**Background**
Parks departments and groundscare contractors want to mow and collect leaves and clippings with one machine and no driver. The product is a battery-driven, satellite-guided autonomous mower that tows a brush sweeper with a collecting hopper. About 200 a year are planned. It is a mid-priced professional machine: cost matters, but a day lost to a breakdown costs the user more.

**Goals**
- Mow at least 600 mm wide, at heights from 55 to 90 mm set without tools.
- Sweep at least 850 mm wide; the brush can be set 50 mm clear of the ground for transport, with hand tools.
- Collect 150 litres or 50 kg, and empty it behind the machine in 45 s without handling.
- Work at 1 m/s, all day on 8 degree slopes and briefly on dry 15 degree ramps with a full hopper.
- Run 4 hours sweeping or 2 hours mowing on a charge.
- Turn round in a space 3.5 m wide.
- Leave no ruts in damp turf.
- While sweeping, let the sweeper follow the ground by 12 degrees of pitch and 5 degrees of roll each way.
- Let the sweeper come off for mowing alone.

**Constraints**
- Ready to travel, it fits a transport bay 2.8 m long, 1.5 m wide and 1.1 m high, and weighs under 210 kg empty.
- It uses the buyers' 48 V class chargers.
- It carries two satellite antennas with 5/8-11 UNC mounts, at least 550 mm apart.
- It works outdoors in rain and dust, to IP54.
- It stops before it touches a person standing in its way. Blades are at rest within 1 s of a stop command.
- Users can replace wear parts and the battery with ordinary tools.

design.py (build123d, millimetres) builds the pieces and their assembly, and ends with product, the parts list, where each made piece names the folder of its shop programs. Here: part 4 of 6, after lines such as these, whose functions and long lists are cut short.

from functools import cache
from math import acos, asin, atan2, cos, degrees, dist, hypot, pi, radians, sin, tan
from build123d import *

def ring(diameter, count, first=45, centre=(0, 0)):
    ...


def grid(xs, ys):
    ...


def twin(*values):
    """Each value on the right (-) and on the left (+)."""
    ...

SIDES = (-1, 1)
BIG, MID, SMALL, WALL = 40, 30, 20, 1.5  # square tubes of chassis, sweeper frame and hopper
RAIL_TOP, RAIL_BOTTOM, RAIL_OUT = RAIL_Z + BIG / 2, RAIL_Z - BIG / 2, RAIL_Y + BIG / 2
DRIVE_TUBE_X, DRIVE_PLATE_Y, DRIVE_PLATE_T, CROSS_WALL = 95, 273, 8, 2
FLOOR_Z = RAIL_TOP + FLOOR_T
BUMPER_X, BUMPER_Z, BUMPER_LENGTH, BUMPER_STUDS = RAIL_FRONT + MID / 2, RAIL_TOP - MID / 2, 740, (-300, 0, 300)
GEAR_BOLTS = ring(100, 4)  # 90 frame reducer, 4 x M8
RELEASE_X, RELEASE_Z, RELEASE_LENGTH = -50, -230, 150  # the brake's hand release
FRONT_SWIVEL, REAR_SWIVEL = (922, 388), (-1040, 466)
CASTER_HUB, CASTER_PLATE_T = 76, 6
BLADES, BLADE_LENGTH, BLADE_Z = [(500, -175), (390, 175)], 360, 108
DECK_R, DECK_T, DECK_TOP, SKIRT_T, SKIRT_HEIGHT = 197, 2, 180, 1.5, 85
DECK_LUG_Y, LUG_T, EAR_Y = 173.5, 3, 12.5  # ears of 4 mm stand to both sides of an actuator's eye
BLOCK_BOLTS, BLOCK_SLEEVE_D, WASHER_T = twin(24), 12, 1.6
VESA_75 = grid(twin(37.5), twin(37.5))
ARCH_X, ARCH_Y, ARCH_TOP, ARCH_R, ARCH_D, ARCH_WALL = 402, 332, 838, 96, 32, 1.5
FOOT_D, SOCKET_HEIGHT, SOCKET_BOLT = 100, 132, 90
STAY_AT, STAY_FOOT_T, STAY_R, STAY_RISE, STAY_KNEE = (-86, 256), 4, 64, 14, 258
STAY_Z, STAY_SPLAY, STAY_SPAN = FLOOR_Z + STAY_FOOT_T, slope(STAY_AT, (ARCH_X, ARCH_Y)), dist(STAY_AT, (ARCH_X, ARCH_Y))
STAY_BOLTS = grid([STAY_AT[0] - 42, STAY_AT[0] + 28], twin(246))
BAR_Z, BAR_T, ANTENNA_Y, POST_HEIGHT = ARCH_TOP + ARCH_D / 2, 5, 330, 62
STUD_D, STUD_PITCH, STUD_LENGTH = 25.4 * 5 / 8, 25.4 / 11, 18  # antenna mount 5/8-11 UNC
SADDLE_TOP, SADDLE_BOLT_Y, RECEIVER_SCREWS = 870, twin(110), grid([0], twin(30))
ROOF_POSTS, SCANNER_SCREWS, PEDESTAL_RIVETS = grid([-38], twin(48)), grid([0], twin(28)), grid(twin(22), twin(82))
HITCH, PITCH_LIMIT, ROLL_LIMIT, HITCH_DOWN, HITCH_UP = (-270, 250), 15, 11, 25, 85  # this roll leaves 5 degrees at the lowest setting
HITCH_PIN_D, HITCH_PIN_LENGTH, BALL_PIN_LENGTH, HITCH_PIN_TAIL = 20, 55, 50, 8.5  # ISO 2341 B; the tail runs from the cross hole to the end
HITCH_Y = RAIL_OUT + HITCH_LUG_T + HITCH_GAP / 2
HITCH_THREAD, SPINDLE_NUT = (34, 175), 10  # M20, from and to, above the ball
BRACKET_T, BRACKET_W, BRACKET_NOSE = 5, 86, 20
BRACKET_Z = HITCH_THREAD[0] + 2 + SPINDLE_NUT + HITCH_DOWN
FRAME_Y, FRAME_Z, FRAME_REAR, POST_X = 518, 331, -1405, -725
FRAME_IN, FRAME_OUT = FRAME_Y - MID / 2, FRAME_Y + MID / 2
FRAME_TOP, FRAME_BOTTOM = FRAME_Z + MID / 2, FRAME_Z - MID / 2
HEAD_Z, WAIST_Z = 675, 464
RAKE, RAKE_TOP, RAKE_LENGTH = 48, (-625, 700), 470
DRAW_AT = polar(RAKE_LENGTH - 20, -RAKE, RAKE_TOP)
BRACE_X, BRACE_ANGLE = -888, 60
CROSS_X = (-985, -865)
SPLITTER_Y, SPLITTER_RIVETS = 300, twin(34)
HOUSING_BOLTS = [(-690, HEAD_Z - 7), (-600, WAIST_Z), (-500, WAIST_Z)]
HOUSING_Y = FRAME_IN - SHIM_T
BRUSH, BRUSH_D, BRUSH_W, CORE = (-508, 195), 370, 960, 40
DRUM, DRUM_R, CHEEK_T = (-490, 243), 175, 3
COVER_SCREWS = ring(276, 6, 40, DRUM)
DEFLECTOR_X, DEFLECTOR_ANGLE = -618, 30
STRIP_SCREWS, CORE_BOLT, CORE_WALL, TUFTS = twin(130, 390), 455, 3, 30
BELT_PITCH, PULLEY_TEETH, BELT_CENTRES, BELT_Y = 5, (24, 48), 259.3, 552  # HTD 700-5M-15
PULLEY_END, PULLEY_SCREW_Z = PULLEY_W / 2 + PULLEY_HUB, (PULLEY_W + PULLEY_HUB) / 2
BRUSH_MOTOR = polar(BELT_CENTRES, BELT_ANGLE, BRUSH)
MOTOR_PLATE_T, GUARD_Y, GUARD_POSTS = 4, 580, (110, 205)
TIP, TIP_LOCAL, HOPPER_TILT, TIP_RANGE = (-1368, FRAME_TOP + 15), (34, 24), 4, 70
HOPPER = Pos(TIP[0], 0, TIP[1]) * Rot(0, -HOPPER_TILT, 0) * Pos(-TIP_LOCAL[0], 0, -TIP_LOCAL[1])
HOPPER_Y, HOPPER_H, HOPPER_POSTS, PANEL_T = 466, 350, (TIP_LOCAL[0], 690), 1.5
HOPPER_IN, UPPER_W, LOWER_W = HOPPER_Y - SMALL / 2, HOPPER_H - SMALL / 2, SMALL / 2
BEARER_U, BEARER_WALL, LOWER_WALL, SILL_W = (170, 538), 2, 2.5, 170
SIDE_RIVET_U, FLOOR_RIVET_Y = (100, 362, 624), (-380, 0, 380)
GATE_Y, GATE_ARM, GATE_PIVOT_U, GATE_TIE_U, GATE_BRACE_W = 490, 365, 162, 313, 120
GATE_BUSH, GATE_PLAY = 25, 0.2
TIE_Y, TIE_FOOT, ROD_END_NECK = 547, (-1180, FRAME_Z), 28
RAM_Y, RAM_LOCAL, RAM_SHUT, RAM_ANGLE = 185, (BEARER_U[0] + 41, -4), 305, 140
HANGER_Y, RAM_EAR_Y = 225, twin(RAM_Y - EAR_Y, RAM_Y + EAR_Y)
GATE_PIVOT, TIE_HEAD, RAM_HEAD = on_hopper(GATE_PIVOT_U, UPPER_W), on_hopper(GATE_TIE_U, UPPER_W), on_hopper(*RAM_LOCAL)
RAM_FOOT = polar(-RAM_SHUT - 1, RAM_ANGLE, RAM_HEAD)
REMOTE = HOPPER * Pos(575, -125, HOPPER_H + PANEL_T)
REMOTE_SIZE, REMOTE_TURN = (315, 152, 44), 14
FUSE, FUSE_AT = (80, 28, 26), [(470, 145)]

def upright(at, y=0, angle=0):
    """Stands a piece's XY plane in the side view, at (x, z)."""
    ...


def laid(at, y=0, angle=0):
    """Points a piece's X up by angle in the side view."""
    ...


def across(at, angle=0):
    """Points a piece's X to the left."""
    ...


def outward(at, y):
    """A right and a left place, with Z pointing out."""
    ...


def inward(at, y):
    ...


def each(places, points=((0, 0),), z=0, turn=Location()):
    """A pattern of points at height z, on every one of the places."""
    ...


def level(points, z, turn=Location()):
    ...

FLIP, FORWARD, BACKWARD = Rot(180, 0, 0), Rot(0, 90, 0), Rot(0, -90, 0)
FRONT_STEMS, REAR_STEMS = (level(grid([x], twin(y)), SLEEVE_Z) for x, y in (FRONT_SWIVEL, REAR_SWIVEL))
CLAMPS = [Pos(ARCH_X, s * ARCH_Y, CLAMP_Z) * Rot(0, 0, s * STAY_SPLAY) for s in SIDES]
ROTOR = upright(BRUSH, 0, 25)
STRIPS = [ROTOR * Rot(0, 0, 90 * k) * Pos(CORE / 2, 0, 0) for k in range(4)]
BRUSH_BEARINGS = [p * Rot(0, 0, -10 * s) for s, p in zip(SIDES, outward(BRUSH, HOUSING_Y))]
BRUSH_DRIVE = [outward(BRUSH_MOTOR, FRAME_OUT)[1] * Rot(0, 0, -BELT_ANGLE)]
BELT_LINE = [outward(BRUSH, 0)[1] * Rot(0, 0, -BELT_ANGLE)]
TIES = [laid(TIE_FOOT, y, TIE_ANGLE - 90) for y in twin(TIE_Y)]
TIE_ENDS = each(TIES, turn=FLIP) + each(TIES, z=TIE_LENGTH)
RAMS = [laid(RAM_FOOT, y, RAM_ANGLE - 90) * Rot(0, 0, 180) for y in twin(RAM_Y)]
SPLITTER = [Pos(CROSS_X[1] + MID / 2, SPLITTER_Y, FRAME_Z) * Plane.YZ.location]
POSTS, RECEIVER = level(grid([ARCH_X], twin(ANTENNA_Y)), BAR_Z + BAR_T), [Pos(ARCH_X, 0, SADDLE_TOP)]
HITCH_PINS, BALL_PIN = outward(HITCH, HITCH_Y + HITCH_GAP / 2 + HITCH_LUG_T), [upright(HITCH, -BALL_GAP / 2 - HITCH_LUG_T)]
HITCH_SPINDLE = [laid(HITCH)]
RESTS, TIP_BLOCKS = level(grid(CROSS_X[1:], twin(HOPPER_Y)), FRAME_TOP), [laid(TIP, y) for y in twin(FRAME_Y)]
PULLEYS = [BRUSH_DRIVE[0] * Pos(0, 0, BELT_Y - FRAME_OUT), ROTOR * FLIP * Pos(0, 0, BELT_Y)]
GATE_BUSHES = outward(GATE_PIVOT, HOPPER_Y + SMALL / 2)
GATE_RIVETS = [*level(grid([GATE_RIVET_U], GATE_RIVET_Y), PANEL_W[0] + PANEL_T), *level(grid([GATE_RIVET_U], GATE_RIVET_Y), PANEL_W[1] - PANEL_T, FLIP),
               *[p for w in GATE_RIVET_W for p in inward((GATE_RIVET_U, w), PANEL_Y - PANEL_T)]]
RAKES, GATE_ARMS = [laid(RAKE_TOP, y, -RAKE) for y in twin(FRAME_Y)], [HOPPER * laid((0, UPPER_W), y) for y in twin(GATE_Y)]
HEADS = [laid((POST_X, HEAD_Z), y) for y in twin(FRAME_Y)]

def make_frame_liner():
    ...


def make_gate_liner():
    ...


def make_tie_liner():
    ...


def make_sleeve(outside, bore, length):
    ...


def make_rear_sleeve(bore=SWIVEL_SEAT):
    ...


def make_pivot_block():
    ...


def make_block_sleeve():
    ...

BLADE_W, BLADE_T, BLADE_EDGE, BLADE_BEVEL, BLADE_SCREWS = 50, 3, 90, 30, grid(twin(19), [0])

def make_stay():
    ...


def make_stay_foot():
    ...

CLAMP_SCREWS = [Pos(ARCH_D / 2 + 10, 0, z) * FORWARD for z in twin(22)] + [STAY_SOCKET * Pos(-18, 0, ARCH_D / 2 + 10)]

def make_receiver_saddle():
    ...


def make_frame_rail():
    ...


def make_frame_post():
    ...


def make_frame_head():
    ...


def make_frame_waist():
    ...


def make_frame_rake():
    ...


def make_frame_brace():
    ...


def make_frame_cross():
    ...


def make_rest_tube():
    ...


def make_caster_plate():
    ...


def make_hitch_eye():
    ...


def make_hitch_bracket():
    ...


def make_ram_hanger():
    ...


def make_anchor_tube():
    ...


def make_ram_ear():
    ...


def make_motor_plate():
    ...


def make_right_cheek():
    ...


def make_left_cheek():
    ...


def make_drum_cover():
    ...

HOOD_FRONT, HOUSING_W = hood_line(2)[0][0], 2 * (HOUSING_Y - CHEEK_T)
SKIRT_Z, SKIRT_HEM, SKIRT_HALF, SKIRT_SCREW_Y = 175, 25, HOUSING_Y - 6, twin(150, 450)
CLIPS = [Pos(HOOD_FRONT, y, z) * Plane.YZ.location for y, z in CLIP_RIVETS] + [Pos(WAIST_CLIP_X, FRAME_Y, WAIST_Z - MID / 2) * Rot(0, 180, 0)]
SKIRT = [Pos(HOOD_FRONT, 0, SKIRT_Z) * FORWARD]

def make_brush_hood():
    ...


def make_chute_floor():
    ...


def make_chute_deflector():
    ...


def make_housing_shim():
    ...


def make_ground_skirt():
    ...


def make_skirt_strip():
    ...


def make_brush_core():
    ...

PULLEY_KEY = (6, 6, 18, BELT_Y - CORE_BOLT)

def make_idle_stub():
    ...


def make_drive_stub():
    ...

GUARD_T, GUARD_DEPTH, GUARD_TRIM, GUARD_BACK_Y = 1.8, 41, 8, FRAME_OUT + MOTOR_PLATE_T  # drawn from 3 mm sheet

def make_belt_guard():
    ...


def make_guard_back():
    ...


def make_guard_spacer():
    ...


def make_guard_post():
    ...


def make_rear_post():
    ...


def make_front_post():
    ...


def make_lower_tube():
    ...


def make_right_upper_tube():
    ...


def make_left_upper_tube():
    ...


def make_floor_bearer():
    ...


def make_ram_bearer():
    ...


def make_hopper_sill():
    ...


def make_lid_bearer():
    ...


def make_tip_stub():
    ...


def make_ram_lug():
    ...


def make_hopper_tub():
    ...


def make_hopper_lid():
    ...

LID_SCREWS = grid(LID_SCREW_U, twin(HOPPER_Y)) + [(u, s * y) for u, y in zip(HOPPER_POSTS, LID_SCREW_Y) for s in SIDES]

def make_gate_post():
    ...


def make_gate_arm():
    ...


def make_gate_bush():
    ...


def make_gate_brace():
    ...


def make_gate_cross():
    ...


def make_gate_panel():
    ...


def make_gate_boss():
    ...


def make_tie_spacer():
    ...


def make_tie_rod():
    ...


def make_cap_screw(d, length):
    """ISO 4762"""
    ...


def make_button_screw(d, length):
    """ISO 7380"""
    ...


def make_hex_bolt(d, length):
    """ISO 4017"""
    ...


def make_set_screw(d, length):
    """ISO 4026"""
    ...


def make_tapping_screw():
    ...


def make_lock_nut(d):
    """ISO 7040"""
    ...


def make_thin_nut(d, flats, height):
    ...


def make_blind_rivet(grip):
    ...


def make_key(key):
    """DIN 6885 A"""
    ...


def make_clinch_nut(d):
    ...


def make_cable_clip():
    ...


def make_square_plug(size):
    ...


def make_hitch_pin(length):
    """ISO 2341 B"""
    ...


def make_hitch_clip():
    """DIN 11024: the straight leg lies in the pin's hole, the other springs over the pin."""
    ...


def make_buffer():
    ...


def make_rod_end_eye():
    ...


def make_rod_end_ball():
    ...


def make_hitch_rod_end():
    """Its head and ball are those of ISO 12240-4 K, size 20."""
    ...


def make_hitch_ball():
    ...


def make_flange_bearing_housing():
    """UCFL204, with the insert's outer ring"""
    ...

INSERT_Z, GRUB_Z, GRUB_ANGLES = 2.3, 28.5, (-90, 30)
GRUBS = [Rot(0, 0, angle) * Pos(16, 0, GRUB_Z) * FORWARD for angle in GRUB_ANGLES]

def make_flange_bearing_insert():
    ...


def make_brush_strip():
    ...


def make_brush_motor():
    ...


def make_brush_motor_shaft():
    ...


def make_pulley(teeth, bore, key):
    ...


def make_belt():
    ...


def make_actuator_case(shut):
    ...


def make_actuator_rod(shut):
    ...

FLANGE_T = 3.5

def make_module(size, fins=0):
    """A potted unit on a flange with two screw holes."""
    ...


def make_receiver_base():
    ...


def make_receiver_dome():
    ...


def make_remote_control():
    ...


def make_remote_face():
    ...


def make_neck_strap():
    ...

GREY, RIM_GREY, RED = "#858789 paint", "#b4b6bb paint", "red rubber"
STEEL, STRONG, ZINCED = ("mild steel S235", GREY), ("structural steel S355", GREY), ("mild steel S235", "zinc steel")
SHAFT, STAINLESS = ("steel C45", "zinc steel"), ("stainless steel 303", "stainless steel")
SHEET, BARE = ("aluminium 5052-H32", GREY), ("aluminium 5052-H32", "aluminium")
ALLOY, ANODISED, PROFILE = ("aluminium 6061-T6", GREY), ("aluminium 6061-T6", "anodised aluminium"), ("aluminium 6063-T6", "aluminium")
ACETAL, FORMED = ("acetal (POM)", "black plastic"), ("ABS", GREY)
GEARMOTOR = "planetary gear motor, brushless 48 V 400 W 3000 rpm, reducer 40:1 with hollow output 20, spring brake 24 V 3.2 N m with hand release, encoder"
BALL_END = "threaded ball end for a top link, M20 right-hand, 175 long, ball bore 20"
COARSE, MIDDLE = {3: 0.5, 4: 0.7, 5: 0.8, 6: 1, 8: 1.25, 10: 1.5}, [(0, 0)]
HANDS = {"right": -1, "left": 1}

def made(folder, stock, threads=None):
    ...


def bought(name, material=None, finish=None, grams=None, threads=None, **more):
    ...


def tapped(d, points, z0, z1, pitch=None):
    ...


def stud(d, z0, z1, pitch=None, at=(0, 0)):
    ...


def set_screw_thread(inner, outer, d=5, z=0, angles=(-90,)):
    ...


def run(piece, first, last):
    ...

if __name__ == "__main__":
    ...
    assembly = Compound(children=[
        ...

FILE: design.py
        *[p * make_set_screw(8, 10) for p in [p * q for p in CLAMPS for q in CLAMP_SCREWS]],  # Set screw M8x10
        *[p * make_stay() for p in [Pos(STAY_AT[0], s * STAY_AT[1], STAY_Z) * Rot(0, 0, s * STAY_SPLAY) for s in SIDES]],  # Stay
        *[p * make_stay_foot() for p in [Pos(STAY_AT[0], s * STAY_AT[1], STAY_Z - STAY_FOOT_T / 2) * Rot(90 - 90 * s, 0, 0) for s in SIDES]],  # Stay foot
        *[p * make_cap_screw(8, 60) for p in level(STAY_BOLTS, RAIL_BOTTOM, FLIP)],  # Cap screw M8x60
        *[p * make_cap_screw(8, 60) for p in level(grid([ARCH_X + 22.5], twin(ARCH_Y)), FLOOR_Z + SOCKET_BOLT, FORWARD)],  # Cap screw M8x60
        *[p * make_lock_nut(8) for p in level(STAY_BOLTS, STAY_Z) + level(grid([ARCH_X - 22.5], twin(ARCH_Y)), FLOOR_Z + SOCKET_BOLT, BACKWARD)],  # Lock nut M8
        *[p * make_receiver_saddle() for p in RECEIVER],  # Receiver saddle
        *[p * make_receiver_base() for p in RECEIVER],  # Receiver base
        *[p * make_receiver_dome() for p in RECEIVER],  # Receiver dome
        *[p * make_cap_screw(6, 12) for p in each(RECEIVER, RECEIVER_SCREWS, -3.5, FLIP)],  # Cap screw M6x12
        *[p * make_cap_screw(6, 50) for p in level(grid([ARCH_X - 20], SADDLE_BOLT_Y), ARCH_TOP, BACKWARD)],  # Cap screw M6x50
        *[p * make_lock_nut(6) for p in level(grid([ARCH_X + 20], SADDLE_BOLT_Y), ARCH_TOP, FORWARD)],  # Lock nut M6
        # -- sweeper frame
        *[p * make_frame_rail() for p in [laid((FRAME_REAR, FRAME_Z), y) for y in twin(FRAME_Y)]],  # Frame rail
        *[p * make_frame_post() for p in [laid((POST_X, FRAME_BOTTOM), y, 90) for y in twin(FRAME_Y)]],  # Frame post
        *[p * make_frame_head() for p in HEADS],  # Frame head
        *[p * make_frame_waist() for p in [laid((POST_X, WAIST_Z), y) for y in twin(FRAME_Y)]],  # Frame waist
        *[p * make_frame_rake() for p in RAKES],  # Frame rake
        *[p * make_square_plug(MID) for p in each(RAKES, turn=BACKWARD) + each(RAKES, [(RAKE_LENGTH, 0)], turn=FORWARD) + each(HEADS, [(-MID / 2, 0)], turn=BACKWARD)],  # Frame plug
        *[p * make_frame_brace() for p in [laid((BRACE_X, FRAME_TOP), y, BRACE_ANGLE) for y in twin(FRAME_Y)]],  # Frame brace
        *[p * make_frame_cross() for p in [across((CROSS_X[0], FRAME_Z)), across(DRAW_AT, -RAKE)]],  # Frame cross
        across((CROSS_X[1], FRAME_Z)) * make_rest_tube(),  # Rest tube-1
        *[p * make_caster_plate() for p in [Pos(REAR_SWIVEL[0], s * REAR_SWIVEL[1], FRAME_BOTTOM - CASTER_PLATE_T / 2) * Rot(90 - 90 * s, 0, 0) for s in SIDES]],  # Caster plate
        *[p * make_rear_sleeve() for p in REAR_STEMS],  # Rear sleeve
        *[p * make_hitch_eye() for p in [upright(HITCH, y) for y in twin(HITCH_Y)]],  # Hitch eye
        *[p * make_hitch_bracket() for p in HITCH_SPINDLE],  # Hitch bracket
        *[p * make_hitch_rod_end() for p in HITCH_SPINDLE],  # Hitch rod end
        *[p * make_hitch_ball() for p in HITCH_SPINDLE],  # Hitch ball
        *[p * make_thin_nut(20, 30, SPINDLE_NUT) for p in each(HITCH_SPINDLE, z=BRACKET_Z, turn=FLIP) + each(HITCH_SPINDLE, z=BRACKET_Z + BRACKET_T)],  # Height nut
        *[p * make_ram_hanger() for p in [upright((CROSS_X[1], RAM_FOOT[1]), y) for y in twin(HANGER_Y + LUG_T / 2)]],  # Ram hanger
        across((CROSS_X[1], RAM_FOOT[1])) * make_anchor_tube(),  # Anchor tube-1
        *[p * make_ram_ear() for p in [upright(RAM_FOOT, y) for y in RAM_EAR_Y]],  # Ram ear
        upright(BRUSH_MOTOR, FRAME_OUT + MOTOR_PLATE_T / 2) * make_motor_plate(),  # Motor plate-1
        *[p * make_buffer() for p in RESTS],  # Buffer
        *[p * make_cap_screw(6, 40) for p in each(RESTS, z=-MID, turn=FLIP)],  # Cap screw M6x40
        *[p * make_module(FUSE) for p in SPLITTER],  # Cable splitter
        *[p * make_blind_rivet(5) for p in each(SPLITTER, grid(SPLITTER_RIVETS, [0]), FLANGE_T)],  # Blind rivet 4x8
        *[p * make_hitch_pin(HITCH_PIN_LENGTH) for p in HITCH_PINS],  # Hitch pin
        *[p * make_hitch_pin(BALL_PIN_LENGTH) for p in BALL_PIN],  # Ball pin
        *[p * make_hitch_clip() for p in each(HITCH_PINS, z=HITCH_PIN_TAIL - HITCH_PIN_LENGTH) + each(BALL_PIN, z=HITCH_PIN_TAIL - BALL_PIN_LENGTH)],  # Hitch clip
        *[p * make_cable_clip() for p in CLIPS],  # Cable clip
        *[p * make_blind_rivet(3) for p in each(CLIPS, z=1.5)],  # Blind rivet 4x6
        *[p * make_frame_liner() for p in each(TIP_BLOCKS, grid(BLOCK_BOLTS, [0]), -1.5 * MID) + each(RESTS, z=-MID) + [p for at in HOUSING_BOLTS for p in outward(at, FRAME_IN)]],  # Frame liner
        *[p * make_tie_liner() for p in outward(TIE_FOOT, FRAME_IN)],  # Tie liner
        # -- brush
        upright(BRUSH, CHEEK_T / 2 - HOUSING_Y) * make_right_cheek(),  # Right cheek-1
        upright(BRUSH, HOUSING_Y - CHEEK_T / 2) * make_left_cheek(),  # Left cheek-1
        laid(BRUSH) * make_brush_hood(),  # Brush hood-1
        laid(BRUSH) * make_chute_floor(),  # Chute floor-1
        *[p * make_chute_deflector() for p in [Pos(DEFLECTOR_X, s * (HOUSING_W - PANEL_T * cos(radians(DEFLECTOR_ANGLE))) / 2, 0) * Rot(0, 0, s * DEFLECTOR_ANGLE) * Rot(90, 0, 0) for s in SIDES]],  # Chute deflector
        *[p * make_housing_shim() for p in [upright(at, y) for at in HOUSING_BOLTS for y in (-HOUSING_Y, FRAME_IN)]],  # Housing shim
        *[p * make_drum_cover() for p in [upright(BRUSH, y) for y in twin(HOUSING_Y - 1.5 * CHEEK_T)]],  # Drum cover
        *[p * make_button_screw(6, 16) for p in [p for at in COVER_SCREWS for p in outward(at, HOUSING_Y)]],  # Button screw M6x16
        *[p * make_lock_nut(6) for p in [p for at in COVER_SCREWS for p in inward(at, HOUSING_Y - 2 * CHEEK_T)]],  # Lock nut M6
        *[p * make_button_screw(6, 45) for p in [p for at in HOUSING_BOLTS for p in outward(at, FRAME_OUT)]],  # Button screw M6x45
        *[p * make_lock_nut(6) for p in [p for at in HOUSING_BOLTS for p in inward(at, HOUSING_Y - CHEEK_T)]],  # Lock nut M6
        *[p * make_ground_skirt() for p in each(SKIRT, z=1.5)],  # Ground skirt
        *[p * make_skirt_strip() for p in each(SKIRT, z=3 + PANEL_T / 2)],  # Skirt strip
        *[p * make_clinch_nut(5) for p in each(SKIRT, grid([0], SKIRT_SCREW_Y), -PANEL_T, FLIP)],  # Clinch nut M5
        *[p * make_button_screw(5, 8) for p in each(SKIRT, grid([0], SKIRT_SCREW_Y), 3 + PANEL_T)],  # Button screw M5x8
        *[p * make_flange_bearing_housing() for p in BRUSH_BEARINGS],  # Flange bearing housing
        *[p * make_flange_bearing_insert() for p in BRUSH_BEARINGS],  # Flange bearing insert
        *[p * make_set_screw(6, 6) for p in [p * q for p in BRUSH_BEARINGS for q in GRUBS]],  # Set screw M6x6
        *[p * make_hex_bolt(10, 35) for p in each(BRUSH_BEARINGS, grid(twin(45), [0]), -2 * CHEEK_T, FLIP)],  # Bolt M10x35
        *[p * make_lock_nut(10) for p in each(BRUSH_BEARINGS, grid(twin(45), [0]), 12)],  # Lock nut M10
        ROTOR * BACKWARD * make_brush_core(),  # Brush core-1
        *[p * make_brush_strip() for p in STRIPS],  # Brush strip
        *[p * make_tapping_screw() for p in [p * Pos(2, 0, z) * FORWARD for p in STRIPS for z in STRIP_SCREWS]],  # Tapping screw
        ROTOR * Pos(0, 0, CORE_BOLT) * make_idle_stub(),  # Idle stub-1
        ROTOR * FLIP * Pos(0, 0, CORE_BOLT) * make_drive_stub(),  # Drive stub-1
        *[p * make_cap_screw(8, 20) for p in [ROTOR * Pos(-CORE / 2 - 2, 0, z) * BACKWARD for z in twin(CORE_BOLT)]],  # Cap screw M8x20
        ROTOR * FLIP * Pos(10, 0, CORE_BOLT) * make_key(PULLEY_KEY),  # Pulley key-1
        *[p * make_brush_motor() for p in BRUSH_DRIVE],  # Brush motor
        *[p * make_brush_motor_shaft() for p in BRUSH_DRIVE],  # Brush motor shaft
        *[p * make_button_screw(6, 16) for p in each(BRUSH_DRIVE, ring(76, 4), MOTOR_PLATE_T)],  # Button screw M6x16
        PULLEYS[0] * make_pulley(PULLEY_TEETH[0], 14, 5),  # Motor pulley-1
        PULLEYS[1] * make_pulley(PULLEY_TEETH[1], 20, 6),  # Brush pulley-1
        PULLEYS[0] * Pos(0, -17, PULLEY_SCREW_Z) * Rot(90, 0, 0) * make_set_screw(5, 10),  # Set screw M5x10-1
        PULLEYS[1] * Pos(0, -20, PULLEY_SCREW_Z) * Rot(90, 0, 0) * make_set_screw(5, 10),  # Set screw M5x10-2
        *[p * make_belt() for p in each(BELT_LINE, z=BELT_Y)],  # Belt

        *[p * make_guard_spacer() for p in each(BELT_LINE, [(GUARD_POSTS[0], 0)], HOUSING_Y)],  # Guard spacer
        *[p * make_guard_back() for p in each(BELT_LINE, z=GUARD_BACK_Y + PANEL_T / 2)],  # Guard back
        *[p * make_guard_post() for p in each(BELT_LINE, grid(GUARD_POSTS, [0]), GUARD_BACK_Y + PANEL_T)],  # Guard post
        *[p * make_cap_screw(5, 55) for p in each(BELT_LINE, [(GUARD_POSTS[0], 0)], HOUSING_Y - 2 * CHEEK_T, FLIP)],  # Cap screw M5x55
        *[p * make_cap_screw(5, 14) for p in each(BELT_LINE, [(GUARD_POSTS[1], 0)], FRAME_OUT, FLIP)],  # Cap screw M5x14
        *[p * make_belt_guard() for p in each(BELT_LINE, z=GUARD_Y)],  # Belt guard
        *[p * make_button_screw(5, 10) for p in each(BELT_LINE, grid(GUARD_POSTS, [0]), GUARD_Y)],  # Button screw M5x10
        # -- hopper
        *[p * make_rear_post() for p in [HOPPER * laid((HOPPER_POSTS[0], 0), y, 90) for y in twin(HOPPER_Y)]],  # Rear post
        *[p * make_front_post() for p in [HOPPER * laid((HOPPER_POSTS[1], 0), y, 90) for y in twin(HOPPER_Y)]],  # Front post
        *[p * make_lower_tube() for p in [HOPPER * laid((0, LOWER_W), y) for y in twin(HOPPER_Y)]],  # Lower tube
        HOPPER * laid((0, UPPER_W), -HOPPER_Y) * make_right_upper_tube(),  # Right upper tube-1
        HOPPER * laid((0, UPPER_W), HOPPER_Y) * make_left_upper_tube(),  # Left upper tube-1
        HOPPER * across((HOPPER_POSTS[0], LOWER_W)) * make_hopper_sill(),  # Hopper sill-1
        *[p * make_lid_bearer() for p in [HOPPER * across((u, UPPER_W)) for u in HOPPER_POSTS]],  # Lid bearer
        HOPPER * across((BEARER_U[0], SMALL - MID / 2)) * make_ram_bearer(),  # Ram bearer-1
        HOPPER * across((BEARER_U[1], LOWER_W)) * make_floor_bearer(),  # Floor bearer-1
        *[p * make_ram_lug() for p in [HOPPER * upright(RAM_LOCAL, y) for y in RAM_EAR_Y]],  # Ram lug
        *[p * make_tip_stub() for p in outward(TIP, HOPPER_Y)],  # Tip stub
        HOPPER * make_hopper_tub(),  # Hopper tub-1
        *[p * make_blind_rivet(3) for p in each([HOPPER], grid(BEARER_U[1:], FLOOR_RIVET_Y), SMALL + PANEL_T) + [HOPPER * p for u in SIDE_RIVET_U for p in inward((u, UPPER_W), HOPPER_IN - PANEL_T)]],  # Blind rivet 4x6
        HOPPER * Pos(0, 0, HOPPER_H) * make_hopper_lid(),  # Hopper lid-1
        *[p * make_tapping_screw() for p in each([HOPPER], LID_SCREWS, HOPPER_H + PANEL_T)],  # Tapping screw
        *[p * make_pivot_block() for p in TIP_BLOCKS],  # Pivot block
        *[p * make_block_sleeve() for p in each(TIP_BLOCKS, grid(BLOCK_BOLTS, [0]), -MID / 2)],  # Block sleeve
        *[p * make_sleeve(18, 6.4, WASHER_T) for p in each(TIP_BLOCKS, grid(BLOCK_BOLTS, [0]), MID / 2)],  # Large washer M6
        *[p * make_cap_screw(6, 70) for p in each(TIP_BLOCKS, grid(BLOCK_BOLTS, [0]), MID / 2 + WASHER_T)],  # Cap screw M6x70
        *[p * make_lock_nut(6) for p in each(TIP_BLOCKS, grid(BLOCK_BOLTS, [0]), -1.5 * MID, FLIP)],  # Lock nut M6
        *[p * make_actuator_case(RAM_SHUT) for p in RAMS],  # Tip actuator
        *[p * make_actuator_rod(RAM_SHUT) for p in each(RAMS, z=1)],  # Tip actuator rod
        *[p * make_cap_screw(6, 40) for p in inward(RAM_FOOT, RAM_Y - EAR_Y - 2)],  # Cap screw M6x40
        *[p * make_cap_screw(6, 40) for p in inward(RAM_HEAD, RAM_Y - EAR_Y - 2)],  # Cap screw M6x40
        *[p * make_lock_nut(6) for p in outward(RAM_FOOT, RAM_Y + EAR_Y + 2)],  # Lock nut M6
        *[p * make_lock_nut(6) for p in outward(RAM_HEAD, RAM_Y + EAR_Y + 2)],  # Lock nut M6
        *[p * make_gate_liner() for p in outward(GATE_PIVOT, HOPPER_IN)],  # Gate liner
        # -- tailgate
        *[p * make_gate_post() for p in [HOPPER * laid((SMALL / 2, 0), s * GATE_Y, 90) * Rot(90 - 90 * s, 0, 0) for s in SIDES]],  # Gate post
        *[p * make_gate_arm() for p in GATE_ARMS],  # Gate arm
        *[p * make_square_plug(SMALL) for p in each(GATE_ARMS, turn=BACKWARD) + each(GATE_ARMS, [(GATE_ARM, 0)], turn=FORWARD)],  # Gate plug
        *[p * make_gate_brace() for p in [HOPPER * laid((SMALL, GATE_BRACE_W), y, 45) for y in twin(GATE_Y)]],  # Gate brace
        *[p * make_gate_cross() for p in [HOPPER * across((SMALL / 2, w), turn) for w, turn in ((LOWER_W, 0), (UPPER_W, 180))]],  # Gate cross
        *[p * make_gate_boss() for p in outward(TIE_HEAD, GATE_Y + SMALL / 2)],  # Gate boss
        HOPPER * make_gate_panel(),  # Gate panel-1
        *[p * make_blind_rivet(2 * PANEL_T + GATE_PLAY) for p in [HOPPER * p for p in GATE_RIVETS]],  # Gate rivet
        *[p * make_gate_bush() for p in GATE_BUSHES],  # Gate bush
        *[p * make_sleeve(24, 8.4, 2) for p in each(GATE_BUSHES, z=GATE_BUSH)],  # Large washer M8
        *[p * make_cap_screw(8, 60) for p in each(GATE_BUSHES, z=GATE_BUSH + 2)],  # Cap screw M8x60
        *[p * make_lock_nut(8) for p in inward(GATE_PIVOT, HOPPER_IN - PANEL_T)],  # Lock nut M8
        *[p * make_tie_rod() for p in each(TIES, z=ROD_END_NECK)],  # Tie rod
        *[p * make_rod_end_eye() for p in TIE_ENDS],  # Rod end eye
        *[p * make_rod_end_ball() for p in TIE_ENDS[:2]],  # Rod end ball
        *[p * make_rod_end_ball() for p in TIE_ENDS[2:]],  # Rod end ball
        *[p * make_thin_nut(10, 16, 5) for p in each(TIE_ENDS, z=-ROD_END_NECK)],  # Thin nut M10
        *[p * make_tie_spacer() for p in outward(TIE_FOOT, FRAME_OUT)],  # Tie spacer
        *[p * make_hex_bolt(10, 65) for p in outward(TIE_FOOT, TIE_Y + 7)],  # Bolt M10x65
        *[p * make_hex_bolt(10, 35) for p in outward(TIE_HEAD, TIE_Y + 7)],  # Bolt M10x35
        *[p * make_lock_nut(10) for p in inward(TIE_FOOT, FRAME_IN)],  # Lock nut M10
        REMOTE * Rot(0, 0, REMOTE_TURN) * make_remote_control(),  # Remote control-1
        REMOTE * Rot(0, 0, REMOTE_TURN) * make_remote_face(),  # Remote face-1
        REMOTE * make_neck_strap(),  # Neck strap-1
    ])

    casters = [(f"{end} {hand}", body, x, s * y) for end, body, (x, y) in (("front", "frame", FRONT_SWIVEL), ("rear", "sweeper", REAR_SWIVEL)) for hand, s in HANDS.items()]
    on_level = {"coupling": 0, "coupling roll": 0, "deck float.slide": 0}
    product = {
        "name": "Autonomous mower with towed brush sweeper",
        "yearly": 200,
        "pieces": {
            "Rail": made("rail", STEEL),
            "Chassis rung": made("chassis_rung", STEEL),
            "Rear tube": made("rear_tube", STEEL),
            "Drive tube": made("drive_tube", STEEL),
            "Drive plate": made("drive_plate", STRONG),
            "Drive gusset": made("drive_gusset", STRONG),
            "Outrigger": made("outrigger", STEEL),
            "Arch foot": made("arch_foot", STEEL),
            "Arch socket": made("arch_socket", STEEL),
            "Arm pad": made("arm_pad", STRONG),
            "Caster arm": made("caster_arm", STRONG),
            "Front sleeve": made("front_sleeve", STEEL),
            "Bumper bar": made("bumper_bar", STEEL),
            "Hitch lug": made("hitch_lug", STRONG),
            "Hitch stop": made("hitch_stop", STRONG),
            "Link lug": made("link_lug", STRONG),
            "Stay bearer": made("stay_bearer", STEEL),
            "Rail liner": made("rail_liner", STEEL),
            "Stay liner": made("stay_liner", STEEL),
            "Frame liner": made("frame_liner", STEEL),
            "Gear case": bought(GEARMOTOR, "aluminium and steel", "aluminium", 1500, tapped(8, GEAR_BOLTS, -DRIVE_PLATE_T, -25)),
            "Gear output": bought(GEARMOTOR, "steel", "bright steel", 900),
            "Drive stator": bought(GEARMOTOR, "aluminium, steel and copper", "black paint", 1300),
            "Drive rotor": bought(GEARMOTOR, "steel", "bright steel", 550),
            "Drive brake": bought(GEARMOTOR, "steel", "zinc steel", 450, set_screw_thread(-RELEASE_X - 14, -RELEASE_X, 8, RELEASE_Z, [180])),
            "Drive encoder": bought(GEARMOTOR, "plastic", "black plastic", 80),
            "Brake lever": bought("hand release lever for a spring brake, 150 long, M8, with ball knob", "steel and plastic", "black plastic", 100, stud(8, 0, -11)),
            "Axle housing": made("axle_housing", ANODISED),
            "Drive shaft": made("drive_shaft", SHAFT),
            "Inner ring 6205": bought("sealed ball bearing 6205-2RS", "bearing steel", "bright steel", 43),
            "Outer ring 6205": bought("sealed ball bearing 6205-2RS", "bearing steel", "bright steel", 85),
            "Shaft seal": bought("shaft seal 32 x 47 x 7, double lip", "rubber NBR", "black rubber", 14),
            "Seal sleeve": made("seal_sleeve", STAINLESS),
            "Gear key": bought("parallel key DIN6885 A 6 x 6 x 28", "steel", "bright steel", 8),
            "Hub key": bought("parallel key DIN6885 A 8 x 7 x 32", "steel", "bright steel", 13),
            "Wheel hub": made("wheel_hub", SHAFT),
            "Hub washer": made("hub_washer", ZINCED),
            "Cap screw M10x25": bought("ISO4762 M10x25", finish="zinc steel"),
            "Drive rim": bought("turf wheel 13 x 6.50-6, steel rim, offset 10, 4 holes on PCD 100", "steel", RIM_GREY, 950),
            "Drive tyre": bought("turf wheel 13 x 6.50-6, steel rim, offset 10, 4 holes on PCD 100", "rubber", "black rubber", 1750),
            "Spacer flange": made("spacer_flange", ALLOY),
            "Spacer tube": made("spacer_tube", ALLOY),
            "Spacer sleeve": made("spacer_sleeve", ALLOY),
            "Hub cap": bought("ribbed tube plug 60 x 5", "rubber", "dark grey plastic", 14),
            "Cap screw M10x180": bought("ISO4762 M10x180", finish="zinc steel"),
            "Belly pan": made("belly_pan", SHEET),
            "Tapping screw": bought("TAPPING 4.8x13", finish="zinc steel"),
            "Deck top": made("deck_top", STRONG),
            "Right deck skirt": made("right_deck_skirt", STEEL),
            "Left deck skirt": made("left_deck_skirt", STEEL),
            "Deck rib": made("deck_rib", STRONG),
            "Wash port": bought("mower deck wash nipple, M12 x 1", "zinc", "zinc steel", 25, stud(12, 0, -10, 1)),
            "Wash port nut": bought("panel nut M12 x 1", "brass", "nickel", 3, tapped(12, MIDDLE, 0, 4, 1)),
            "Deck lug": made("deck_lug", STRONG),
            "Roller arm": made("roller_arm", STRONG),
            "Roller gusset": made("roller_gusset", STEEL),
            "Roller": made("roller", ACETAL),
            "Shoulder screw 12x60": bought("shoulder screw 12 x 60, M10, ISO 7379, 12.9", "alloy steel", "zinc steel", 76, stud(10, -3, -16)),
            "Lock nut M10": bought("ISO7040 M10", finish="zinc steel"),
            "Blade stator": bought("mower blade motor, brushless 48 V 500 W 3000 rpm, Hall sensors, IP67", "aluminium, steel and copper", "black paint", 1300, tapped(6, ring(100, 4), 0, 14)),
            "Blade rotor": bought("mower blade motor, brushless 48 V 500 W 3000 rpm, Hall sensors, IP67", "steel", "zinc steel", 700, tapped(8, BLADE_SCREWS, BLADE_Z - DECK_TOP, BLADE_Z - DECK_TOP + 15)),
            "Cap screw M6x12": bought("ISO4762 M6x12", finish="zinc steel"),
            "Blade": made("blade", ("wear steel 450 HB", "black paint")),
            "Cap screw M8x16": bought("ISO4762 M8x16", finish="zinc steel"),
            "Rock shaft": made("rock_shaft", STRONG),
            "Rock arm": made("rock_arm", STRONG),
            "Lift lever": made("lift_lever", STEEL),
            "Pivot block": made("pivot_block", ("acetal (POM)", "grey plastic")),
            "Block sleeve": made("block_sleeve", ZINCED),
            "Large washer M6": bought("large washer ISO7093 M6", "steel", "zinc steel", 2.8),
            "Cap screw M6x80": bought("ISO4762 M6x80", finish="zinc steel"),
            "Lock nut M6": bought("ISO7040 M6", finish="zinc steel"),
            "Front link": made("front_link", ZINCED),
            "Shoulder screw 10x10": bought("shoulder screw 10 x 10, M8, ISO 7379, 12.9", "alloy steel", "zinc steel", 20, stud(8, -2.8, -13)),
            "Lock nut M8": bought("ISO7040 M8", finish="zinc steel"),
            "Floor": made("floor", SHEET),
            "Rear latch tab": made("rear_latch_tab", SHEET),
            "Front latch tab": made("front_latch_tab", SHEET),
            "Blind rivet 4x10": bought("blind rivet ISO 15977, 4 x 10", "aluminium", "aluminium", 0.4, set=True),
            "Grommet": bought("rubber grommet for a 40 mm hole, 40 x 32, 3 mm panel", "rubber", "black rubber", 6),
            "Battery stop": made("battery_stop", BARE),
            "Battery": bought("LiFePO4 battery pack 51.2 V 40 Ah with BMS protection for 120 A, thermistor and fused charge port", "cells in a plastic case", "black plastic", 15500),
            "Battery post": made("battery_post", BARE),
            "Clinch nut M5": bought("CLINCH M5", finish="zinc steel"),
            "Battery strap": made("battery_strap", BARE),
            "Button screw M5x10": bought("ISO7380 M5x10", finish="zinc steel"),
            "Clinch nut M4": bought("CLINCH M4", finish="zinc steel"),
            "Hood guide": bought("conical foot 20 x 12 with a 4.2 hole", "PA6", "black plastic", 2),
            "Motor driver": bought("brushless motor driver 48 V 25 A, CAN, with brake output and two-channel safe stop input; unpowered, it shorts the phases", "aluminium", "black anodised aluminium", 280),
            "Converter": bought("DC-DC converter 48 V to 24 V 240 W, fused", "aluminium", "aluminium", 300),
            "Contactor": bought("DC contactor 150 A, coil 24 V", "plastic and copper", "black plastic", 200),
            "Main fuse": bought("fuse holder with 125 A 80 V fuse", "plastic and copper", "black plastic", 70),
            "Safety relay": bought("configurable two-channel safety relay 24 V with monitored reset, instant and delayed outputs", "plastic and copper", "yellow plastic", 240),
            "Distribution block": bought("two-pole power distribution block 150 A with branch fuses", "plastic and copper", "black plastic", 160),
            "Precharge unit": bought("precharge unit 60 V: relay with coil 24 V and resistor 22 ohm 50 W", "aluminium and plastic", "black plastic", 80),
            "Cap screw M4x10": bought("ISO4762 M4x10", finish="zinc steel"),
            "Lift anchor": made("lift_anchor", PROFILE),
            "Cap screw M6x16": bought("ISO4762 M6x16", finish="zinc steel"),
            "Lift actuator": bought("electric linear actuator 24 V, 1500 N, 6 mm/s, stroke 50, with potentiometer and end switches, IP66", "aluminium and zinc", "aluminium", 650),
            "Lift actuator rod": bought("electric linear actuator 24 V, 1500 N, 6 mm/s, stroke 50, with potentiometer and end switches, IP66", "stainless steel", "chrome", 180),
            "Cap screw M6x40": bought("ISO4762 M6x40", finish="zinc steel"),
            "Shoulder screw 6x50": bought("shoulder screw 6 x 50, M5, ISO 7379, 12.9", "alloy steel", "zinc steel", 15, stud(5, -2, -9.5)),
            "Lift pin spacer": bought("nylon spacer 12 x 6.2 x 8", "PA6", "white plastic", 0.8),
            "Washer M6": bought("ISO7089 M6", finish="zinc steel"),
            "Large washer M5": bought("large washer ISO7093 M5", "steel", "zinc steel", 1.2),
            "Lock nut M5": bought("ISO7040 M5", finish="zinc steel"),
            "Box mount": bought("rubber buffer mount 15 x 15 M4, stud and tapped hole", "rubber and steel", "black rubber", 7, stud(4, 0, -6) + tapped(4, MIDDLE, 15, 9)),
            "Control box": made("control_box", BARE),
            "Cap screw M4x6": bought("ISO4762 M4x6", finish="zinc steel"),
            "Standoff": bought("STANDOFF M3x10"),
            "Control board": made("control_board", ("FR4", "green")),
            "Cap screw M3x8": bought("ISO4762 M3x8", finish="zinc steel"),
            "Computer": bought("navigation computer 24 V 15 W with inertial sensor and radio modem", "aluminium", "black anodised aluminium", 400),
            "Box end": made("box_end", BARE),
            "Gland": bought("GLAND M16"),
            "Gland nut": bought("gland lock nut M16 x 1.5", "PA6", "black plastic", 2, tapped(16, MIDDLE, 0, 5, 1.5)),
            "Box gasket": made("box_gasket", ("foam", "black rubber")),
            "Box lid": made("box_lid", BARE),
            "Console": made("console", SHEET),
            "Console side": made("console_side", SHEET),
            "Console foot": made("console_foot", SHEET),
            "Screen tray": made("screen_tray", SHEET),
            "Screen": bought("touch screen 12 inch 24 V 10 W, IP65, VESA 75", "glass and plastic", "#3c4244 plastic", 950, tapped(4, VESA_75, 0, 8)),
            "Cap screw M4x8": bought("ISO4762 M4x8", finish="zinc steel"),
            "Fixed knuckle": made("fixed_knuckle", ALLOY),
            "Moving knuckle": made("moving_knuckle", ALLOY),
            "Hinge case": bought("torque hinge insert 5 mm, 0.35 N m, with knurled case and shaft", "stainless steel", "stainless steel", 2),
            "Hinge shaft": bought("torque hinge insert 5 mm, 0.35 N m, with knurled case and shaft", "stainless steel", "stainless steel", 1.8),
            "Hatch": made("hatch", SHEET),
            "Rubber foot": bought("FOOT 10x3"),
            "Stop button": bought("emergency stop button 22 mm, 32 mm head, twist release, 2 NC", "plastic", "red plastic", 50, stud(22, 0, -14, 1.5)),
            "Isolator": bought("battery isolator switch 60 V 150 A with two M8 studs, IP67", "plastic and copper", "black plastic", 190),
            "Reset button": bought("push button 22 mm, 1 NO, IP67", "plastic", "blue plastic", 35, stud(22, 0, -14, 1.5)),
            "Charge socket": bought("charge socket 60 V 25 A with cap, IP67", "plastic and brass", "black plastic", 40, stud(22, 0, -14, 1.5)),
            "Sweeper socket": bought("keyed hybrid socket, flush, 3 poles 25 A and 13 poles 3 A, IP67", "plastic and brass", "black plastic", 25, stud(22, 0, -14, 1.5) + tapped(18, MIDDLE, 1, -10, 1)),
            "Sweeper plug": bought("keyed hybrid plug with coupling screw, 3 poles 25 A and 13 poles 3 A, IP67", "plastic and brass", "black plastic", 35, stud(18, 1, -8, 1)),
            "Panel nut": bought("panel nut M22 x 1.5", "PA6", "black plastic", 3, tapped(22, MIDDLE, 0, 5, 1.5)),
            "Nose plate": made("nose_plate", SHEET),
            "Sonar": bought("ultrasonic sensor M18, 24 V", "plastic", "black plastic", 30, stud(18, 0, -30, 1)),
            "Sonar nut": bought("panel nut M18 x 1", "PA6", "black plastic", 2, tapped(18, MIDDLE, 0, 4, 1)),
            "Scanner pedestal": made("scanner_pedestal", SHEET),
            "Blind rivet 4x8": bought("blind rivet ISO 15977, 4 x 8", "aluminium", "aluminium", 0.4, set=True),
            "Scanner": bought("3D safety lidar scanner 24 V 10 W, sees 35 degrees down, two safety outputs, IP67", "aluminium and glass", "black plastic", 600, tapped(5, SCANNER_SCREWS, 0, 10)),
            "Button screw M5x8": bought("ISO7380 M5x8", finish="zinc steel"),
            "Roof post": made("roof_post", ("aluminium 6061-T6", "black paint")),
            "Scanner roof": made("scanner_roof", SHEET),
            "Safety edge": bought("safety edge switch 740 long, two channels, on a rail with M6 studs", "rubber on aluminium", "black rubber", 480, [t for y in BUMPER_STUDS for t in stud(6, 10, 40, at=(0, y))]),
            "Caster fork": made("caster_fork", STRONG),
            "Front stem": made("front_stem", STRONG),
            "Rear stem": made("rear_stem", STRONG),
            "Inner ring 6004": bought("sealed ball bearing 6004-2RS", "bearing steel", "bright steel", 23),
            "Outer ring 6004": bought("sealed ball bearing 6004-2RS", "bearing steel", "bright steel", 46),
            "Front stem spacer": made("front_stem_spacer", ANODISED),
            "Rear stem spacer": made("rear_stem_spacer", ANODISED),
            "Large washer M8": bought("large washer ISO7093 M8", "steel", "zinc steel", 6),
            "Button screw M8x16": bought("ISO7380 M8x16", finish="zinc steel"),
            "Sleeve plug": bought("ribbed tube plug 50 x 4", "rubber", "grey plastic", 9),
            "Caster rim": bought("ribbed pneumatic wheel 11 x 4.00-5 with seats for two 6201", "steel", RIM_GREY, 600),
            "Caster tyre": bought("ribbed pneumatic wheel 11 x 4.00-5 with seats for two 6201", "rubber", "black rubber", 850),
            "Inner ring 6201": bought("sealed ball bearing 6201-2RS", "bearing steel", "bright steel", 12),
            "Outer ring 6201": bought("sealed ball bearing 6201-2RS", "bearing steel", "bright steel", 25),
            "Hub spacer": made("hub_spacer", ANODISED),
            "Caster spacer": made("caster_spacer", ANODISED),
            "Bolt M12x150": bought("ISO4017 M12x150", finish="zinc steel"),
            "Lock nut M12": bought("ISO7040 M12", finish="zinc steel"),
            "Hood": made("hood", FORMED),
            "Hood latch": bought("rubber T-handle draw latch with anchor and keeper", "steel and rubber", "black rubber", 70),
            "Hood pull": bought("cup pull 90 x 26 with two 4.2 holes", "PA6", "black plastic", 10),
            "Stub aerial": bought("stub aerial for 4G and radio, M12 stud", "plastic and brass", "black plastic", 30, stud(12, 0, -14, 1)),
            "Aerial nut": bought("panel nut M12 x 1", "brass", "nickel", 3, tapped(12, MIDDLE, 0, 4, 1)),
            "Arch": made("arch", STEEL),
            "Antenna bar": made("antenna_bar", STRONG),
            "Antenna post": made("antenna_post", STEEL, stud(STUD_D, POST_HEIGHT + 5, POST_HEIGHT + STUD_LENGTH, STUD_PITCH)),
            "Antenna": bought("GNSS antenna 136 mm, mount 5/8-11", "plastic", "white plastic", 330, tapped(STUD_D, MIDDLE, 0, STUD_LENGTH + 2, STUD_PITCH)),
            "Stay block": made("stay_block", ALLOY),
            "Set screw M8x10": bought("ISO4026 M8x10", finish="zinc steel"),
            "Stay": made("stay", STEEL),
            "Stay foot": made("stay_foot", STEEL),
            "Cap screw M8x60": bought("ISO4762 M8x60", finish="zinc steel"),
            "Receiver saddle": made("receiver_saddle", ("aluminium 6063-T6", GREY)),
            "Receiver base": bought("RTK satellite receiver 24 V 5 W with two antenna inputs", "aluminium", "dark grey paint", 700, tapped(6, RECEIVER_SCREWS, 0, 12)),
            "Receiver dome": bought("RTK satellite receiver 24 V 5 W with two antenna inputs", "plastic", "white plastic", 250),
            "Cap screw M6x50": bought("ISO4762 M6x50", finish="zinc steel"),
            "Frame rail": made("frame_rail", STRONG),
            "Frame post": made("frame_post", STRONG),
            "Frame head": made("frame_head", STRONG),
            "Frame waist": made("frame_waist", STRONG),
            "Frame rake": made("frame_rake", STRONG),
            "Frame plug": bought("ribbed plug for tube 30 x 30 x 1.5", "LDPE", "grey plastic", 4),
            "Frame brace": made("frame_brace", STRONG),
            "Frame cross": made("frame_cross", STRONG),
            "Rest tube": made("rest_tube", STRONG),
            "Caster plate": made("caster_plate", STRONG),
            "Rear sleeve": made("rear_sleeve", STEEL),
            "Hitch eye": made("hitch_eye", STRONG),
            "Hitch bracket": made("hitch_bracket", STRONG),
            "Hitch rod end": bought(BALL_END, "forged steel", "zinc steel", 520, stud(20, *HITCH_THREAD, 2.5)),
            "Hitch ball": bought(BALL_END, "bearing steel", "chrome", 94),
            "Height nut": bought("thin nut M20, ISO 4035", "steel", "zinc steel", 36, tapped(20, MIDDLE, 0, SPINDLE_NUT, 2.5)),
            "Ram hanger": made("ram_hanger", STEEL),
            "Anchor tube": made("anchor_tube", STRONG),
            "Ram ear": made("ram_ear", STRONG),
            "Motor plate": made("motor_plate", STEEL),
            "Buffer": bought("rubber stop buffer 30 x 26, tapped M6", "rubber", "black rubber", 25, tapped(6, MIDDLE, 0, 12)),
            "Cable splitter": bought("moulded three-way cable splitter with keyed sockets, IP67", "plastic and brass", "black plastic", 60),
            "Hitch pin": bought("clevis pin ISO2341 B 20 x 55, 5 mm cross hole", "steel", "zinc steel", 157),
            "Ball pin": bought("clevis pin ISO2341 B 20 x 50, 5 mm cross hole", "steel", "zinc steel", 145),
            "Hitch clip": bought("R-clip 4 mm, for 16 to 20 mm pin, DIN11024", "spring steel", "zinc steel", 18, flexible=True),
            "Bolt M10x35": bought("ISO4017 M10x35", finish="zinc steel"),
            "Cable clip": bought("P-clip for a 12 mm cable", "PA6", "black plastic", 1.2),
            "Blind rivet 4x6": bought("blind rivet ISO 15977, 4 x 6", "aluminium", "aluminium", 0.4, set=True),
            "Gate rivet": bought("blind rivet ISO 15977, 4 x 8", "aluminium", "aluminium", 0.5, set=True),
            "Tie liner": made("tie_liner", STEEL),
            "Right cheek": made("right_cheek", SHEET),
            "Left cheek": made("left_cheek", SHEET),
            "Brush hood": made("brush_hood", SHEET),
            "Chute floor": made("chute_floor", SHEET),
            "Chute deflector": made("chute_deflector", SHEET),
            "Housing shim": made("housing_shim", BARE),
            "Drum cover": made("drum_cover", SHEET),
            "Button screw M6x16": bought("ISO7380 M6x16", finish="zinc steel"),
            "Button screw M6x45": bought("ISO7380 M6x45", finish="zinc steel"),
            "Ground skirt": made("ground_skirt", ("rubber EPDM", "black rubber")),
            "Skirt strip": made("skirt_strip", SHEET),
            "Flange bearing housing": bought("two-bolt flange bearing unit UCFL204", "cast iron", GREY, 388),
            "Flange bearing insert": bought("two-bolt flange bearing unit UCFL204", "bearing steel 100Cr6", "bright steel", 72, set_screw_thread(10, 14.1, 6, GRUB_Z, GRUB_ANGLES)),
            "Set screw M6x6": bought("ISO4026 M6x6", finish="zinc steel"),
            "Brush core": made("brush_core", PROFILE),
            "Brush strip": bought("double strip brush 960 x 165, nylon in an aluminium backing", "nylon and aluminium", "black plastic", 650),
            "Idle stub": made("idle_stub", SHAFT),
            "Drive stub": made("drive_stub", SHAFT),
            "Cap screw M8x20": bought("ISO4762 M8x20", finish="zinc steel"),
            "Pulley key": bought("parallel key DIN6885 A 6 x 6 x 18", "steel", "bright steel", 5),
            "Brush motor": bought("planetary gear motor, brushless 48 V 400 W, 4:1, 750 rpm, Hall sensors", "aluminium, steel and copper", "black paint", 2500, tapped(6, ring(76, 4), 0, -14)),
            "Brush motor shaft": bought("planetary gear motor, brushless 48 V 400 W, 4:1, 750 rpm, Hall sensors", "steel", "bright steel", 85),
            "Motor pulley": bought("timing pulley HTD 5M, 24 teeth, with hub, bore 14 with keyway", "aluminium", "aluminium", 72, set_screw_thread(7, 16, z=PULLEY_SCREW_Z)),
            "Brush pulley": bought("timing pulley HTD 5M, 48 teeth, with hub, bore 20 with keyway", "aluminium", "aluminium", 262, set_screw_thread(10, 19, z=PULLEY_SCREW_Z)),
            "Set screw M5x10": bought("ISO4026 M5x10", finish="zinc steel"),
            "Belt": bought("timing belt HTD 5M, 15 wide, endless, 700 long", "rubber", "black rubber", 40),
            "Guard spacer": made("guard_spacer", ANODISED),
            "Guard back": made("guard_back", SHEET),
            "Guard post": made("guard_post", ANODISED),
            "Cap screw M5x55": bought("ISO4762 M5x55", finish="zinc steel"),
            "Cap screw M5x14": bought("ISO4762 M5x14", finish="zinc steel"),
            "Belt guard": made("belt_guard", FORMED),
            "Rear post": made("rear_post", STRONG),
            "Front post": made("front_post", STRONG),
            "Lower tube": made("lower_tube", STRONG),
            "Right upper tube": made("right_upper_tube", STRONG),
            "Left upper tube": made("left_upper_tube", STRONG),
            "Hopper sill": made("hopper_sill", STRONG),
            "Lid bearer": made("lid_bearer", STRONG),
            "Ram bearer": made("ram_bearer", STRONG),
            "Floor bearer": made("floor_bearer", STRONG),
            "Ram lug": made("ram_lug", STRONG),
            "Tip stub": made("tip_stub", STRONG),
            "Hopper tub": made("hopper_tub", SHEET),
            "Hopper lid": made("hopper_lid", ("aluminium 5052-H32", "#dcdcde paint")),
            "Cap screw M6x70": bought("ISO4762 M6x70", finish="zinc steel"),
            "Tip actuator": bought("electric linear actuator 24 V, 1500 N, 6 mm/s, stroke 200, with potentiometer and end switches, IP66", "aluminium and zinc", "aluminium", 822),
            "Tip actuator rod": bought("electric linear actuator 24 V, 1500 N, 6 mm/s, stroke 200, with potentiometer and end switches, IP66", "stainless steel", "chrome", 398),
            "Gate liner": made("gate_liner", STEEL),
            "Gate post": made("gate_post", STRONG),
            "Gate arm": made("gate_arm", STRONG),
            "Gate plug": bought("ribbed plug for tube 20 x 20 x 1.5", "LDPE", "grey plastic", 2),
            "Gate brace": made("gate_brace", STRONG),
            "Gate cross": made("gate_cross", STRONG),
            "Gate boss": made("gate_boss", STRONG),
            "Gate panel": made("gate_panel", SHEET),
            "Gate bush": made("gate_bush", ("phosphor bronze", "bronze")),
            "Tie rod": made("tie_rod", ("aluminium 6061-T6", "black paint")),
            "Rod end eye": bought("rod end ISO 12240-4 K, M10 male", "zinc steel", "zinc steel", 37, stud(10, -48, -19)),
            "Rod end ball": bought("rod end ISO 12240-4 K, M10 male", "bearing steel", "chrome", 17),
            "Thin nut M10": bought("ISO4035 M10"),
            "Tie spacer": made("tie_spacer", ANODISED),
            "Bolt M10x65": bought("ISO4017 M10x65", finish="zinc steel"),
            "Remote control": bought("radio remote control with two sticks, screen and neck strap", "plastic", "black plastic", 850),
            "Remote face": bought("radio remote control with two sticks, screen and neck strap", "plastic", "#c9cbd6 plastic", 100),
            "Neck strap": bought("radio remote control with two sticks, screen and neck strap", "webbing", "black fabric", 60),
        },
        "bodies": {
            "frame": ["Rail-1"],
            "right wheel": ["Gear output-1", "Drive shaft-1", "Inner ring 6205-1", "Inner ring 6205-3", "Seal sleeve-1", "Gear key-1", "Hub key-1", "Wheel hub-1", "Hub washer-1", "Cap screw M10x25-1", "Drive rim-1", "Drive rim-3", "Drive tyre-1", "Drive tyre-3", "Spacer flange-1", "Spacer flange-3", "Spacer tube-1", *run("Spacer sleeve", 1, 4), "Hub cap-1", *run("Cap screw M10x180", 1, 4)],
            "left wheel": ["Gear output-2", "Drive shaft-2", "Inner ring 6205-2", "Inner ring 6205-4", "Seal sleeve-2", "Gear key-2", "Hub key-2", "Wheel hub-2", "Hub washer-2", "Cap screw M10x25-2", "Drive rim-2", "Drive rim-4", "Drive tyre-2", "Drive tyre-4", "Spacer flange-2", "Spacer flange-4", "Spacer tube-2", *run("Spacer sleeve", 5, 8), "Hub cap-2", *run("Cap screw M10x180", 5, 8)],
            "right rotor": ["Drive rotor-1"],
            "left rotor": ["Drive rotor-2"],
            "deck": ["Deck top-1", "Right deck skirt-1", "Left deck skirt-1", *run("Deck rib", 1, 2), *run("Wash port", 1, 2), *run("Wash port nut", 1, 2), *run("Deck lug", 1, 3), *run("Roller arm", 1, 2), *run("Roller gusset", 1, 2), *run("Shoulder screw 12x60", 1, 2), *run("Lock nut M10", 1, 2), *run("Blade stator", 1, 2), *run("Cap screw M6x12", 1, 8), *run("Shoulder screw 10x10", 1, 3), *run("Lock nut M8", 1, 3)],
            "right roller": ["Roller-1"],
            "left roller": ["Roller-2"],
            "right blade": ["Blade rotor-1", "Blade-1", *run("Cap screw M8x16", 1, 2)],
            "left blade": ["Blade rotor-2", "Blade-2", *run("Cap screw M8x16", 3, 4)],
            "rock shaft": ["Rock shaft-1", *run("Rock arm", 1, 2), *run("Lift lever", 1, 2)],
            "front link": ["Front link-1"],
            "lift case": ["Lift actuator-1"],
            "lift rod": ["Lift actuator rod-1", "Shoulder screw 6x50-1", *run("Lift pin spacer", 1, 2), "Washer M6-1", "Large washer M5-1", "Lock nut M5-1"],
            "hatch": [*run("Moving knuckle", 1, 2), *run("Hinge shaft", 1, 2), "Hatch-1"],
            "front right fork": ["Caster fork-1", "Front stem-1", "Inner ring 6004-1", "Inner ring 6004-3", "Front stem spacer-1", "Large washer M8-1", "Button screw M8x16-1", "Inner ring 6201-1", "Inner ring 6201-5", "Hub spacer-1", "Caster spacer-1", "Caster spacer-5", "Bolt M12x150-1", "Lock nut M12-1"],
            "front left fork": ["Caster fork-2", "Front stem-2", "Inner ring 6004-2", "Inner ring 6004-4", "Front stem spacer-2", "Large washer M8-2", "Button screw M8x16-2", "Inner ring 6201-2", "Inner ring 6201-6", "Hub spacer-2", "Caster spacer-2", "Caster spacer-6", "Bolt M12x150-2", "Lock nut M12-2"],
            "rear right fork": ["Caster fork-3", "Rear stem-1", "Inner ring 6004-5", "Inner ring 6004-7", "Rear stem spacer-1", "Large washer M8-3", "Button screw M8x16-3", "Inner ring 6201-3", "Inner ring 6201-7", "Hub spacer-3", "Caster spacer-3", "Caster spacer-7", "Bolt M12x150-3", "Lock nut M12-3"],
            "rear left fork": ["Caster fork-4", "Rear stem-2", "Inner ring 6004-6", "Inner ring 6004-8", "Rear stem spacer-2", "Large washer M8-4", "Button screw M8x16-4", "Inner ring 6201-4", "Inner ring 6201-8", "Hub spacer-4", "Caster spacer-4", "Caster spacer-8", "Bolt M12x150-4", "Lock nut M12-4"],
            "hitch ball": ["Hitch ball-1"],
            "sweeper": [*run("Frame liner", 4, 15), *run("Lock nut M10", 3, 8), *run("Pivot block", 3, 4), *run("Lock nut M6", 13, 36), *run("Clinch nut M5", 7, 10), *run("Button screw M5x8", 3, 6), *run("Button screw M5x10", 11, 12), *run("Cap screw M6x40", 2, 5), *run("Blind rivet 4x8", 5, 6), *run("Outer ring 6004", 5, 8), *run("Frame rail", 1, 2), *run("Frame post", 1, 2), *run("Frame head", 1, 2), *run("Frame waist", 1, 2), *run("Frame rake", 1, 2), *run("Frame brace", 1, 2), *run("Frame cross", 1, 2), "Rest tube-1", *run("Caster plate", 1, 2), *run("Rear sleeve", 1, 2), *run("Hitch eye", 1, 2), "Hitch bracket-1", "Hitch rod end-1", *run("Height nut", 1, 2), *run("Frame plug", 1, 6), *run("Chute deflector", 1, 2), *run("Housing shim", 1, 6), *run("Block sleeve", 5, 8), *run("Large washer M6", 5, 8), *run("Ram hanger", 1, 2), "Anchor tube-1", *run("Ram ear", 1, 4), "Motor plate-1", *run("Buffer", 1, 2), "Cable splitter-1", *run("Bolt M10x35", 1, 4), *run("Cable clip", 1, 4), *run("Blind rivet 4x6", 1, 4), *run("Tie liner", 1, 2), "Right cheek-1", "Left cheek-1", "Brush hood-1", "Chute floor-1", *run("Drum cover", 1, 2), *run("Button screw M6x16", 1, 16), *run("Button screw M6x45", 1, 6), "Ground skirt-1", "Skirt strip-1", *run("Flange bearing housing", 1, 2), "Brush motor-1", "Belt-1", "Guard spacer-1", "Guard back-1", *run("Guard post", 1, 2), "Cap screw M5x55-1", "Cap screw M5x14-1", "Belt guard-1", *run("Cap screw M6x70", 1, 4), *run("Rod end ball", 1, 2), *run("Tie spacer", 1, 2), *run("Bolt M10x65", 1, 2)],
            "front right caster": ["Caster rim-1", "Caster tyre-1", "Outer ring 6201-1", "Outer ring 6201-5"],
            "front left caster": ["Caster rim-2", "Caster tyre-2", "Outer ring 6201-2", "Outer ring 6201-6"],
            "rear right caster": ["Caster rim-3", "Caster tyre-3", "Outer ring 6201-3", "Outer ring 6201-7"],
            "rear left caster": ["Caster rim-4", "Caster tyre-4", "Outer ring 6201-4", "Outer ring 6201-8"],
